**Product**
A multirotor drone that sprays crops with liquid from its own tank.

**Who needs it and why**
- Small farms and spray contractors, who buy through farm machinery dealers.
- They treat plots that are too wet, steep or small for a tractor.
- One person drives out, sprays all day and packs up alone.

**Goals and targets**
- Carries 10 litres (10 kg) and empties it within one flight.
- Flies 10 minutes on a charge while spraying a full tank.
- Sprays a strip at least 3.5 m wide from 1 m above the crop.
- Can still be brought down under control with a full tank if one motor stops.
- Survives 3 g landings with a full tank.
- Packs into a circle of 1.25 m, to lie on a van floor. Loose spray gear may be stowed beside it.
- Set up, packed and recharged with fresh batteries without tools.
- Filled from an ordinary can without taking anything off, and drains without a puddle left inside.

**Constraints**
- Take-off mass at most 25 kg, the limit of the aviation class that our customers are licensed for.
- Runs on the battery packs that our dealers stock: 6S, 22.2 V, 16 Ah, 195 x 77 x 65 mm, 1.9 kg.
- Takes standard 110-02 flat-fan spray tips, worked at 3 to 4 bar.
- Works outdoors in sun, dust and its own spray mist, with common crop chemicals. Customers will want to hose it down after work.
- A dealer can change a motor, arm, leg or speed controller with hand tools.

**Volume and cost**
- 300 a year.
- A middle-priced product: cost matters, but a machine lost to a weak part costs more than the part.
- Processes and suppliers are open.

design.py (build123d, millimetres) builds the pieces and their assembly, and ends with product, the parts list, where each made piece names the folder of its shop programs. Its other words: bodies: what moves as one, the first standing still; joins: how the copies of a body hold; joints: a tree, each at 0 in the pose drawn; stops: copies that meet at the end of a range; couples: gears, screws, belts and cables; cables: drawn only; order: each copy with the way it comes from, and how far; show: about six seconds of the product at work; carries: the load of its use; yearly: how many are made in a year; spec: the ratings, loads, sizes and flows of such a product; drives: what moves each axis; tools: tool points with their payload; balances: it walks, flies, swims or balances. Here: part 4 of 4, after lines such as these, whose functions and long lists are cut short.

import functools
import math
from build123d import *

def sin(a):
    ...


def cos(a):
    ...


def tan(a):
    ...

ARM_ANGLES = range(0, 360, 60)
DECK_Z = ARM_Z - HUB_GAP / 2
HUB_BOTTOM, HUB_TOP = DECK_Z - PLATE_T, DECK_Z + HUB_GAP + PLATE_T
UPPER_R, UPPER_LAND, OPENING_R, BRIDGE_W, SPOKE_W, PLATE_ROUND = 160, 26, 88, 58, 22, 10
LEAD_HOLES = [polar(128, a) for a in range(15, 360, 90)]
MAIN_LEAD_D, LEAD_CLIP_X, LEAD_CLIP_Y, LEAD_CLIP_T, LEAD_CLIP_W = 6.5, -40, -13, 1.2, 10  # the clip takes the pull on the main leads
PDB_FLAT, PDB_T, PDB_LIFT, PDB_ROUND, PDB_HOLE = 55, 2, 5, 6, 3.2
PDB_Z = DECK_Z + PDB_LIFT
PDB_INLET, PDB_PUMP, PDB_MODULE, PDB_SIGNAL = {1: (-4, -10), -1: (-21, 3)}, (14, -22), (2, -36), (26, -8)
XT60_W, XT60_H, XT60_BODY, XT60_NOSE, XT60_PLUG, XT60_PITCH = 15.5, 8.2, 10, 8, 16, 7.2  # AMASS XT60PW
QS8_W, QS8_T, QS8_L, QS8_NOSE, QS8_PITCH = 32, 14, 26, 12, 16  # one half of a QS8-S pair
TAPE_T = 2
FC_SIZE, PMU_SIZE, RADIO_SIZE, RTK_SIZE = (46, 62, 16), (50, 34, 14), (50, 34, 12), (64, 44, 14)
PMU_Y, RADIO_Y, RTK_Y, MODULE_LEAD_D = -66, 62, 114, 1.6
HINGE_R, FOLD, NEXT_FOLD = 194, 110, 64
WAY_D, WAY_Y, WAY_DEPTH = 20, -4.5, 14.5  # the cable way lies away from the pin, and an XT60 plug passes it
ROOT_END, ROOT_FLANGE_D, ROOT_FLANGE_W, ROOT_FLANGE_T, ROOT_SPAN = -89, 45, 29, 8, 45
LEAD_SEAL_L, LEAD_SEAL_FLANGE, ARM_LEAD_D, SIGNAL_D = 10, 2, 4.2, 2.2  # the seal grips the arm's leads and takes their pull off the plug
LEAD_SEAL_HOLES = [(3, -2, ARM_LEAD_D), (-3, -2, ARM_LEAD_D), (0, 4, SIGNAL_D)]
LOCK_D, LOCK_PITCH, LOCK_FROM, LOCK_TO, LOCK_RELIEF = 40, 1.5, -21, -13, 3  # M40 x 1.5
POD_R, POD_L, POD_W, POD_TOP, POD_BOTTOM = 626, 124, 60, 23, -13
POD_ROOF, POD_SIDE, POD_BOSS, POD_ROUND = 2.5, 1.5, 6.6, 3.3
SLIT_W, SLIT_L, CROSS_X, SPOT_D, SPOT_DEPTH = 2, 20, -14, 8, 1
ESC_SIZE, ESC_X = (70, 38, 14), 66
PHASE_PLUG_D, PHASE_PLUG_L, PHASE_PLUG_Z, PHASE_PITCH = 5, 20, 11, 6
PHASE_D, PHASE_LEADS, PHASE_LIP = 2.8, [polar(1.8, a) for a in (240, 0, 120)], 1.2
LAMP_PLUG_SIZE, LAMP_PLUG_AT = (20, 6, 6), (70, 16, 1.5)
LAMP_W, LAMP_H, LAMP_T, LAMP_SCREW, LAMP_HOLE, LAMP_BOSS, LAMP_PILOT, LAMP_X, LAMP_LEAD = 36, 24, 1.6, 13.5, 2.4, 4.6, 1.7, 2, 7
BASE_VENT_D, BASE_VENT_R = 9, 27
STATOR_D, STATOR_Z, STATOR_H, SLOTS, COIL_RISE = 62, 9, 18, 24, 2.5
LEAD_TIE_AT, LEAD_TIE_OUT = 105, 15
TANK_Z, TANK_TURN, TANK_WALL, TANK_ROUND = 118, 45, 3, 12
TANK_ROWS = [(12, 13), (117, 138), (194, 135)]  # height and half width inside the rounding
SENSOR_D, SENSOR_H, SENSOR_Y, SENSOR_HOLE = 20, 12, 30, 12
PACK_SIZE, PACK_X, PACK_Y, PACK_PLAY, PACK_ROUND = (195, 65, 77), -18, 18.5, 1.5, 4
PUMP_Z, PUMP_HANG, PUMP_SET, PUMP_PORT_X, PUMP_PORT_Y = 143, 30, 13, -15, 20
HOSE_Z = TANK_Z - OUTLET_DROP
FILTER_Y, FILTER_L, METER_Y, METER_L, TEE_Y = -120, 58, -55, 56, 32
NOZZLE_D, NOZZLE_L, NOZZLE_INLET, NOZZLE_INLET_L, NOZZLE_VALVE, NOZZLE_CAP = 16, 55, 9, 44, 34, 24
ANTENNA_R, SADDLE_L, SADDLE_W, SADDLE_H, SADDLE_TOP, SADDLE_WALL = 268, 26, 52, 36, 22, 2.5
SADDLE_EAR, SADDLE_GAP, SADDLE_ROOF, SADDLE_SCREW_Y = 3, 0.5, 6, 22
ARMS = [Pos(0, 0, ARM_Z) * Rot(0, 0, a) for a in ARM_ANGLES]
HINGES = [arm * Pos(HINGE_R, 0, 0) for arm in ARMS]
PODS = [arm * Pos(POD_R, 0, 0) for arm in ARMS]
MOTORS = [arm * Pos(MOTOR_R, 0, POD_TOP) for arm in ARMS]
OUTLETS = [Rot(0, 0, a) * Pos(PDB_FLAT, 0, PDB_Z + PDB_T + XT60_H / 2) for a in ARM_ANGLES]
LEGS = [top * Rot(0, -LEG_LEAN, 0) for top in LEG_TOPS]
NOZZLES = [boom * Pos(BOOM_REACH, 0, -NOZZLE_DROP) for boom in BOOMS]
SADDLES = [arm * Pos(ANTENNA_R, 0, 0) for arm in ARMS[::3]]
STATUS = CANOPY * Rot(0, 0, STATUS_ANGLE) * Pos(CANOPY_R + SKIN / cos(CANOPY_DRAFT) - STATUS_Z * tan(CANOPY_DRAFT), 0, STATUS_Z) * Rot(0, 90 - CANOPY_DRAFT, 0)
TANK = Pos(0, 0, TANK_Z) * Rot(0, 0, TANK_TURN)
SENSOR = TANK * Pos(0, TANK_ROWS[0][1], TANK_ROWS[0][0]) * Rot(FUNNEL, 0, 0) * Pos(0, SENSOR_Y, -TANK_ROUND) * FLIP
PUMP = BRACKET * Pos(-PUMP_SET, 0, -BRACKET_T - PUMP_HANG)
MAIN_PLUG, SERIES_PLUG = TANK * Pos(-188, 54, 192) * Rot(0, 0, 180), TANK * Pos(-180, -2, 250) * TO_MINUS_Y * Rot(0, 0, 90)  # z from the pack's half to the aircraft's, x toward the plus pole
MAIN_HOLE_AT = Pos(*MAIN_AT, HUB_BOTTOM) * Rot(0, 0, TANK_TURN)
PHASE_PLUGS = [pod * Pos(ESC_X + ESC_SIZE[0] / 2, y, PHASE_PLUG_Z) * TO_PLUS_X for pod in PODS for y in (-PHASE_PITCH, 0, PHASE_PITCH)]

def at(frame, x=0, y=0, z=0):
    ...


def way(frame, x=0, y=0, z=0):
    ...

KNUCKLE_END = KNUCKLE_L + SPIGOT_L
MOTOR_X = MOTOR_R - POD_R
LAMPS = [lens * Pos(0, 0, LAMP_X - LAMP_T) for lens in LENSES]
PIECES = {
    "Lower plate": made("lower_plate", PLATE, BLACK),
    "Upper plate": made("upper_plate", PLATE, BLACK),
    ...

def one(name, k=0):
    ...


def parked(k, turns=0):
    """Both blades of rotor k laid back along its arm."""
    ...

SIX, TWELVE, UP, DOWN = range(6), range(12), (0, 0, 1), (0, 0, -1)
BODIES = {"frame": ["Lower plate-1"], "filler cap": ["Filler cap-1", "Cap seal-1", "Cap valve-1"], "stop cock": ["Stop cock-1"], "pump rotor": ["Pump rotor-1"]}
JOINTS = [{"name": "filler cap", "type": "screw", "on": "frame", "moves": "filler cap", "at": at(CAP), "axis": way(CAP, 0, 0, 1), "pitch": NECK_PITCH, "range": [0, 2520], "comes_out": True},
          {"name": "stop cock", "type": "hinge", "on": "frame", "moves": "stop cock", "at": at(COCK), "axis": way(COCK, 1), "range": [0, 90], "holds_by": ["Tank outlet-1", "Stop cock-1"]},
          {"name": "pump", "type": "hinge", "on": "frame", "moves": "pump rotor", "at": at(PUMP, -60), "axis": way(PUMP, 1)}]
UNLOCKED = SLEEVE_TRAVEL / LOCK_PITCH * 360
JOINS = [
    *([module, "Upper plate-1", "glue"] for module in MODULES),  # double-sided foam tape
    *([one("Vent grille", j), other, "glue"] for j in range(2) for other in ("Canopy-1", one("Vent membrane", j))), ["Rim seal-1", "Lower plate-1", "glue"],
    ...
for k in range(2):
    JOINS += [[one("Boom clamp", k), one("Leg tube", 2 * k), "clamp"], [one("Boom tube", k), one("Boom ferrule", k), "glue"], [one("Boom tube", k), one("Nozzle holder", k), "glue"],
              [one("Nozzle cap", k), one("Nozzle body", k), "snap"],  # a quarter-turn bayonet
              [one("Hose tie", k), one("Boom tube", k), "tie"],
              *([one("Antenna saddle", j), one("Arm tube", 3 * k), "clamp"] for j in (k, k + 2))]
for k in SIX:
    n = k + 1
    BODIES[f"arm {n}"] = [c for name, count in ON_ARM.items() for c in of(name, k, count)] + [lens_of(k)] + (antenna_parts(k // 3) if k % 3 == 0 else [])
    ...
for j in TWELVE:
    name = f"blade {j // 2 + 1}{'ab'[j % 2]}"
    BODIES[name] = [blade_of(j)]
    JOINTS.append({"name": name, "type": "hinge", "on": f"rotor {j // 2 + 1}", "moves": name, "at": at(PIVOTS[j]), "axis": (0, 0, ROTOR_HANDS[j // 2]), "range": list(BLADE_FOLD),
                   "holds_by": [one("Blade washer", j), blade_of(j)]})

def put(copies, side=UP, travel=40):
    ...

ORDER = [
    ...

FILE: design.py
    put(["Main plug-1", "Series plug-1"], way(TANK, -1)), put("Pack plug-1", way(SERIES_PLUG, 0, 0, -1), 15), put("Pack plug-2", DOWN, 15),  # all four hang on their leads
]


def cable(d, finish, *stations):
    """Stations are (body, point) or, where the lead is held straight, (body, point, direction)."""
    points = [Vector(s[1]) for s in stations]
    ways = [s[2] if len(s) > 2 else tuple(((points[i + 1] - points[i]).normalized() + (points[i] - points[i - 1]).normalized()).normalized()) for i, s in enumerate(stations)]
    return {"d": d, "finish": finish, "through": [[s[0], [round(v, 2) for v in s[1]], [round(v, 3) for v in w]] for s, w in zip(stations, ways)]}


def twin(d, apart, *stations):
    """Two cores side by side."""
    return [cable(d, colour, *((s[0], Vector(s[1]) + Vector(apart).normalized() * side * d / 2, *s[2:]) for s in stations)) for side, colour in ((1, RED_LEAD), (-1, BLACK_LEAD))]


def module_link(apart, *stations):
    """A receiver's 5 V pair, and beside it on the same plug a screened lead with its data cores."""
    beside = Vector(apart) * (MODULE_LEAD_D + SIGNAL_D / 2)
    return [*twin(MODULE_LEAD_D, apart, *stations), cable(SIGNAL_D, GREY_LEAD, *((s[0], Vector(s[1]) + beside, *s[2:]) for s in stations))]


def on(frame, point, direction=None, body="frame"):
    return (body, at(frame, *point)) + ((way(frame, *direction),) if direction else ())


def bent(frame, radius, *places, body="frame"):
    """Straight runs joined by bends of this radius."""
    points = [Vector(at(frame, *place)) for place in places]
    ways = [(b - a).normalized() for a, b in zip(points, points[1:])]
    stations = [(body, points[0], ways[0])]
    for point, u, v in zip(points[1:], ways, ways[1:]):
        half = u.get_angle(v) / 2
        stations += [(body, point - u * radius * tan(half), u), *[(body, point + (v - u).normalized() * radius * (1 / cos(half) - 1), (u + v).normalized())] * (half > 20), (body, point + v * radius * tan(half), v)]
    return [*stations, (body, points[-1], ways[-1])]


def through_arm(k, lane):
    """From the seal in the root through joint and tube into the pod, with 30 of slack in the tube; the fold takes 26, and bends the power leads to R13.5."""
    arm, out, (y, z, _), (fold_y, fold_z) = f"arm {k + 1}", (1, 0, 0), LEAD_SEAL_HOLES[lane], FOLD_LANES[lane]
    return [*(on(HINGES[k], (ROOT_END + x, y, z), out) for x in (-LEAD_SEAL_FLANGE, LEAD_SEAL_L)), on(HINGES[k], (-WAY_DEPTH - 10, fold_y, fold_z), out),
            on(HINGES[k], (0, fold_y, fold_z), out), on(HINGES[k], (KNUCKLE_END - 16, fold_y, fold_z), out, arm),
            *(on(HINGES[k], (80 + 38 * i, fold_y + 2 + 8 * (-1) ** i, fold_z), out, arm) for i in range(8)), on(PODS[k], (CROSS_X, y, z - 5 if z < 0 else z), out, arm)]


def arm_cables(k):
    arm, out, side = f"arm {k + 1}", (1, 0, 0), math.copysign(1, cos(ARM_ANGLES[k]))
    esc_in, esc_out, esc_mid = ESC_X - ESC_SIZE[0] / 2, ESC_X + ESC_SIZE[0] / 2, POD_BOTTOM + ESC_SIZE[2] / 2
    phases = list(zip(PHASE_PLUGS[3 * k:], (-PHASE_PITCH, 0, PHASE_PITCH), PHASE_LEADS))
    (plug_x, plug_y, plug_z), (plug_l, _, plug_h), (pad_x, _, pad_z) = LAMP_PLUG_AT, LAMP_PLUG_SIZE, at(PODS[k].inverse() * LAMPS[k], 0, -LAMP_LEAD)
    low, high, plug_end = plug_z + plug_h / 2, plug_z + plug_h / 2 + 10, plug_x - plug_l / 2
    return [
        *(cable(ARM_LEAD_D, colour, on(OUTLETS[k], (XT60_PLUG, s * XT60_PITCH / 2, 0), out), *through_arm(k, lane), on(PODS[k], (esc_in, 6 * s, esc_mid - 2), out, arm))
          for lane, s, colour in ((0, 1, RED_LEAD), (1, -1, BLACK_LEAD))),
        cable(SIGNAL_D, GREY_LEAD, on(HUB, (side * FC_SIZE[0] / 2, 14 * sin(ARM_ANGLES[k]), MODULE_Z), (side, 0, 0)), on(HUB, (side * 42, 42 * sin(ARM_ANGLES[k]) + SPOKE_W * (k % 3 == 0), -2)),
              on(ARMS[k], (82, 0, 5)), *through_arm(k, 2), on(PODS[k], (esc_in, 0, esc_mid + 3), out, arm)),
        *(cable(PHASE_D, BLACK_LEAD, *bent(PODS[k], 8.4, (esc_out, y, esc_mid), (esc_out + 10, y, esc_mid), (esc_out + 10, y, PHASE_PLUG_Z), (esc_out, y, PHASE_PLUG_Z), body=arm)) for _, y, _ in phases),
        *(cable(PHASE_D, BLACK_LEAD, on(plug, (0, 0, PHASE_PLUG_L), UP, arm), on(PODS[k], (MOTOR_X - BASE_VENT_R + dx + 10, y / 2, PHASE_PLUG_Z - 2), (-1, 0, 0), arm),
                on(MOTORS[k], (dx - BASE_VENT_R, dy, -POD_ROOF - 1), UP, arm), on(MOTORS[k], (dx - BASE_VENT_R, dy, STATOR_Z - COIL_RISE), UP, arm)) for plug, y, (dx, dy) in phases),
        # the lamp's lead is long enough to take the lid 80 off, and parts at its plug
        *twin(1.4, way(PODS[k], 0, 1), *bent(PODS[k], 4.8, (esc_out, plug_y, esc_mid), (esc_out + 6, plug_y, esc_mid), (esc_out + 6, plug_y, low), (plug_end + plug_l, plug_y, low), body=arm)),
        *twin(1.4, way(PODS[k], 0, 1), *bent(PODS[k], 4.8, (plug_end, plug_y, low), (plug_end - 6, plug_y, low), (plug_end - 6, plug_y, high), (esc_out - 6, plug_y, high),
                                             (pad_x - 6, 0, high), (pad_x - 6, 0, pad_z), (pad_x, 0, pad_z), body=arm))]


def battery_leads():
    """Each pack ends in its own plug; the link that puts them in series and the main leads belong to the aircraft."""
    r, pole, pack_x = 3 * MAIN_LEAD_D + 0.5, QS8_PITCH / 2, PACK_X - PACK_SIZE[0] / 2
    (mx, my, mz), (sx, sy, sz) = (at(TANK.inverse() * plug) for plug in (MAIN_PLUG, SERIES_PLUG))
    droop, loop, clip_z = mz - QS8_L - r - 1, sy - QS8_L - r - 1, -LEAD_CLIP_T - MAIN_LEAD_D / 2
    leads = [cable(MAIN_LEAD_D, RED_LEAD, *bent(TANK, r, (sx, sy + QS8_L, sz - pole), (mx + pole, my, sz - pole), (mx + pole, my, mz + QS8_L)))]
    for s, colour, start in ((1, RED_LEAD, [(mx - pole, my, mz + QS8_L), (mx - pole, my, 285)]), (-1, BLACK_LEAD, [(sx, sy + QS8_L, sz + pole), (sx, 45, sz + pole), (sx, 45, 290)])):
        x, z, lane, pad = mx - s * pole, sz - s * pole, -s * MAIN_LEAD_D / 2, at(MAIN_HOLE_AT.inverse() * PDB, *PDB_INLET[s])
        leads += [cable(MAIN_LEAD_D, colour, *bent(TANK, r, (pack_x, loop + 2 * r + 1, z), (sx + 2 * r + 1, loop + 2 * r + 1, z), (sx + 2 * r + 1, loop, z), (sx, loop, z), (sx, sy - QS8_L, z))),
                  cable(MAIN_LEAD_D, colour, *bent(TANK, r, (pack_x, 72, sz + s * pole), (pack_x - 20, 72, sz + s * pole), (x, my + 2 * r + 1, sz + s * pole), (x, my + 2 * r + 1, droop), (x, my, droop), (x, my, mz - QS8_L))),
                  cable(MAIN_LEAD_D, colour, *bent(MAIN_HOLE_AT, r, *(at(MAIN_HOLE_AT.inverse() * TANK, *point) for point in start), (LEAD_CLIP_X - 36 - 3 * s, lane, clip_z), (LEAD_CLIP_X + 9, lane, clip_z),
                                                   (-7, lane, -7.5), (25, lane, pad[2] + r + 1), (*pad[:2], pad[2] + r + 1), pad))]
    return leads


def through_hub(j, offset=(0, 0)):
    """Down through grommet j of the lower plate."""
    x, y = Vector(LEAD_HOLES[j]).X + offset[0], Vector(LEAD_HOLES[j]).Y + offset[1]
    return [("frame", (x, y, DECK_Z + 6), DOWN), ("frame", (x, y, HUB_BOTTOM - 2), DOWN)]


def antenna_lead(k, start, lane):
    """Lead from a module to an antenna stud in the saddle; lane is 1 for the upper, whose jacket holds the compass's wires too, and -1 for the lower."""
    arm, saddle, hub = f"arm {3 * k + 1}", SADDLES[k], Rot(0, 0, 180 * k)
    stud = lane * (SADDLE_H - SADDLE_ROOF)
    round_arm = [on(saddle, (-42, -27, -6), (0.4, 0, 1), arm), on(saddle, (-30, -16, 20), None, arm)] if lane > 0 else []
    return cable(2.4 if lane > 0 else 2, BLACK_LEAD, *start, on(hub, (88, 44 + 2 * lane, DECK_Z + 22)), *through_hub(2 * k, (0, 1.5 * lane)), on(hub, (146, 34 + 2 * lane, HUB_BOTTOM - 15)),
                 on(hub, (200, -4 * lane, HUB_BOTTOM - 11)), *round_arm, *bent(saddle, 7.3, (-SADDLE_L / 2, 0, stud - 7.5 * lane), (0, 0, stud - 7.5 * lane), (0, 0, stud), body=arm))


RED_LEAD, BLACK_LEAD, GREY_LEAD = "red rubber", "black rubber", "grey rubber"
HUB, PDB, MODULE_Z = Pos(0, 0, HUB_TOP), Pos(0, 0, PDB_Z + PDB_T), TAPE_T + 7
FOLD_LANES = [(-3, -2.3), (-3, 2.3), (0.6, 0)]  # the power leads pass the pin one above the other

# Supply rails
#   44.4 V: two 6S 16 Ah 20C packs (320 A), each with its own QS8-S plug and balance socket; a link on the aircraft puts them in series
#     78 A in hover with a full tank, 110 A at the drives' rated torque, 270 A for seconds at their peak; plugs (110 A lasting, 300 A peak), 8 AWG leads and board bear all three
#     either plug isolates; no main fuse or pack cut-out lies in this path, as it would stop all six rotors at once
#     speed controllers 1 to 6 (80 A, limited to 45 A): XT60 outlets behind 60 A fuses, 12 AWG pairs in the arms, 11 A in hover; three phase leads with bullet plugs from each to its stator
#     pump with its own driver, 1 A: soldered to the board, its fuse still to be fitted; three-core pump lead, which also carries its speed signal
#     power module, 0.6 A: soldered to the board, its fuse still to be fitted
#   5 V, 3 A from the power module: flight controller, which feeds radio, RTK receiver, status lamp, flow meter and level sensor by their signal leads
#     radio and RTK receiver each have a data lead beside their 5 V pair: sticks and disarm (S.Bus) and a serial port from the radio, position and heading (CAN) from the RTK receiver
#     the RTK receiver feeds the two antennas and reads their compasses, 200 from the main leads
#   5 V, 0.3 A from each speed controller: its lamp board, through the lamp plug
#   Throttle: outputs 1 to 6 of the flight controller, one lead in each arm. There are no brakes or encoders; the transmitter disarms the rotors.
CABLES = [
    *(lead for k in SIX for lead in arm_cables(k)),
    *battery_leads(),
    cable(4, BLACK_LEAD, on(PDB, (*PDB_PUMP, 0), UP), on(PDB, (22, -60, 22)), *through_hub(3), on(TANK, (-76, -152, 282)), on(TANK, (-84, -166, 210)), on(TANK, (-22, -172, 116)),
          on(TANK, (-44, -150, 52)), on(PUMP, (-42, 24, -4), (0, -1, 0))),
    *twin(2, (0.3, 1, 0.6), on(PDB, (*PDB_MODULE, 0), UP), on(HUB, (-18, -48, -12)), on(HUB, (-44, PMU_Y + 6, 0)), on(HUB, (-PMU_SIZE[0] / 2, PMU_Y - 6, MODULE_Z), (1, 0, 0))),
    *twin(2, (1, 0, 0), on(HUB, (0, PMU_Y + PMU_SIZE[1] / 2, MODULE_Z), (0, 1, 0)), on(HUB, (0, -FC_SIZE[1] / 2, MODULE_Z), (0, 1, 0))),
    *module_link((1, 0, 0), on(HUB, (0, FC_SIZE[1] / 2, MODULE_Z), (0, 1, 0)), on(HUB, (0, RADIO_Y - RADIO_SIZE[1] / 2, MODULE_Z), (0, 1, 0))),
    *module_link((1, 0, 0), on(HUB, (12, FC_SIZE[1] / 2, MODULE_Z + 4), (0, 1, 0.4)), on(HUB, (12, RADIO_Y, 20)), on(HUB, (12, RTK_Y - RTK_SIZE[1] / 2, MODULE_Z + 3), (0, 1, -0.4))),
    *twin(1.4, (1, 0.4, 0), on(HUB, (FC_SIZE[0] / 2, -22, MODULE_Z), (1, 0, 0)), on(HUB, (40, -50, 9)), on(HUB, (28, -128, 9)), on(HUB, (27, -156, 0), DOWN), on(STATUS, (0, 0, 0), UP)),
    cable(2.2, GREY_LEAD, on(HUB, (FC_SIZE[0] / 2, -18, MODULE_Z), (1, 0, 0)), on(HUB, (48, -36, -2)), on(PDB, (*PDB_SIGNAL, 0), DOWN)),
    *(cable(2.4, GREY_LEAD, on(HUB, (-FC_SIZE[0] / 2, y, MODULE_Z), (-1, 0, 0)), on(HUB, (-36 + dx, 56, -3)), on(HUB, (-24 + dx, 100, -18)), *through_hub(1, (dx, 0)),
            on(LEGS[1], (2 + dx, 26, -50)), on(LEGS[1], (0.8 * dx, LEAD_TIE_OUT, -LEAD_TIE_AT), DOWN), on(LEGS[1], (8, 32 + dx, -165)), on(LEGS[1], (8, 32 + dx, -205)), on(LEGS[1], (-36, 32 + dx, -252)), *end)
      for y, dx, end in ((19, -1.5, bent(SENSOR, 7.5, (0, -20, SENSOR_H + 8), (0, 0, SENSOR_H + 8), (0, 0, SENSOR_H))),
                         (23, 1.5, [("frame", (-6, 70, 120)), ("frame", (24, 20, 112)), ("frame", (24, -30, 116)), ("frame", (PUMP_PORT_Y, METER_Y, HOSE_Z + 14), (0, -0.5, -1))]))),
    antenna_lead(0, [on(HUB, (RTK_SIZE[0] / 2, RTK_Y - 12, MODULE_Z), (1, 0, 0)), on(HUB, (48, 70, 4)), on(HUB, (62, 50, -8))], 1),
    antenna_lead(0, [on(HUB, (RADIO_SIZE[0] / 2, RADIO_Y - 6, MODULE_Z), (1, 0, 0)), on(HUB, (56, 46, -8))], -1),
    antenna_lead(1, [on(HUB, (-RTK_SIZE[0] / 2, RTK_Y - 12, MODULE_Z), (-1, 0, 0)), on(HUB, (-58, 56, 10)), on(HUB, (-66, 26, -3)), on(HUB, (-74, -20, -12))], 1),
]

product = {
    "name": "Six-rotor crop spraying drone",
    "yearly": 300,
    "pieces": PIECES,
    "bodies": BODIES,
    "joins": JOINS,
    "joints": JOINTS,
    "couples": [{"follows": f"lock {k + 1}.slide", "drive": f"lock {k + 1}.turn", "ratio": LOCK_PITCH / 360, "between": [one("Lock sleeve", k), one("Arm root", k)]} for k in SIX],
    "drives": [*({"joint": f"rotor {k + 1}", "by": [one("Motor stator", k), one("Motor magnet ring", k)], "rated": 1.4, "peak": 2.8, "speed": 36000, "brake": False} for k in SIX),
               {"joint": "pump", "by": ["Pump-1", "Pump rotor-1"], "rated": 0.1, "peak": 0.25, "speed": 18000, "brake": False}],
    "tools": [{"on": "Tank-1", "at": at(TANK, 0, 0, TANK_ROWS[1][0]), "payload_kg": 10}],
    "balances": True,
    "spec": {"grams": 14900,
             "volts": 44.4, "watts": 3000, "run_hours": 0.17, "use": "outdoor", "rpm": 4200,  # in loaded hover; a rotor reaches 6000 for seconds
             "loads": [{"on": one("Motor base", k), "newtons": 90, "way": UP} for k in (0, 1)],
             "flows": [{"of": "water", "in": (0, 0, TANK_Z - 5), "out": at(nozzle, 0, 0, -NOZZLE_L - 10), "open": {"stop cock": 0}, "shut": {"stop cock": 90}, "bore": 4} for nozzle in NOZZLES]},
    "carries": [{"on": ["Tank-1"], "newtons": 100}],
    "stops": [{"joint": f"fold {k + 1}", "at": angle, "between": [one("Arm knuckle", k), one("Arm root", k)]} for k in SIX for angle in (0, FOLD)],
    "cables": CABLES,
    "order": ORDER,
    "show": [{"light": True, "seconds": 0.3},
             {"move": {f"rotor {k + 1}": 590 for k in SIX}, "seconds": 1},
             {"move": {**{f"rotor {k + 1}": 2810 for k in SIX}, "pump": 1440}, "seconds": 2.5, "steady": True},
             {"move": {**{name: value for k in SIX for name, value in parked(k, 8).items()}, **{f"lock {k + 1}.turn": UNLOCKED for k in SIX}}, "seconds": 1},
             {"move": {f"fold {k + 1}": FOLD for k in SIX}, "seconds": 1.5}],
}
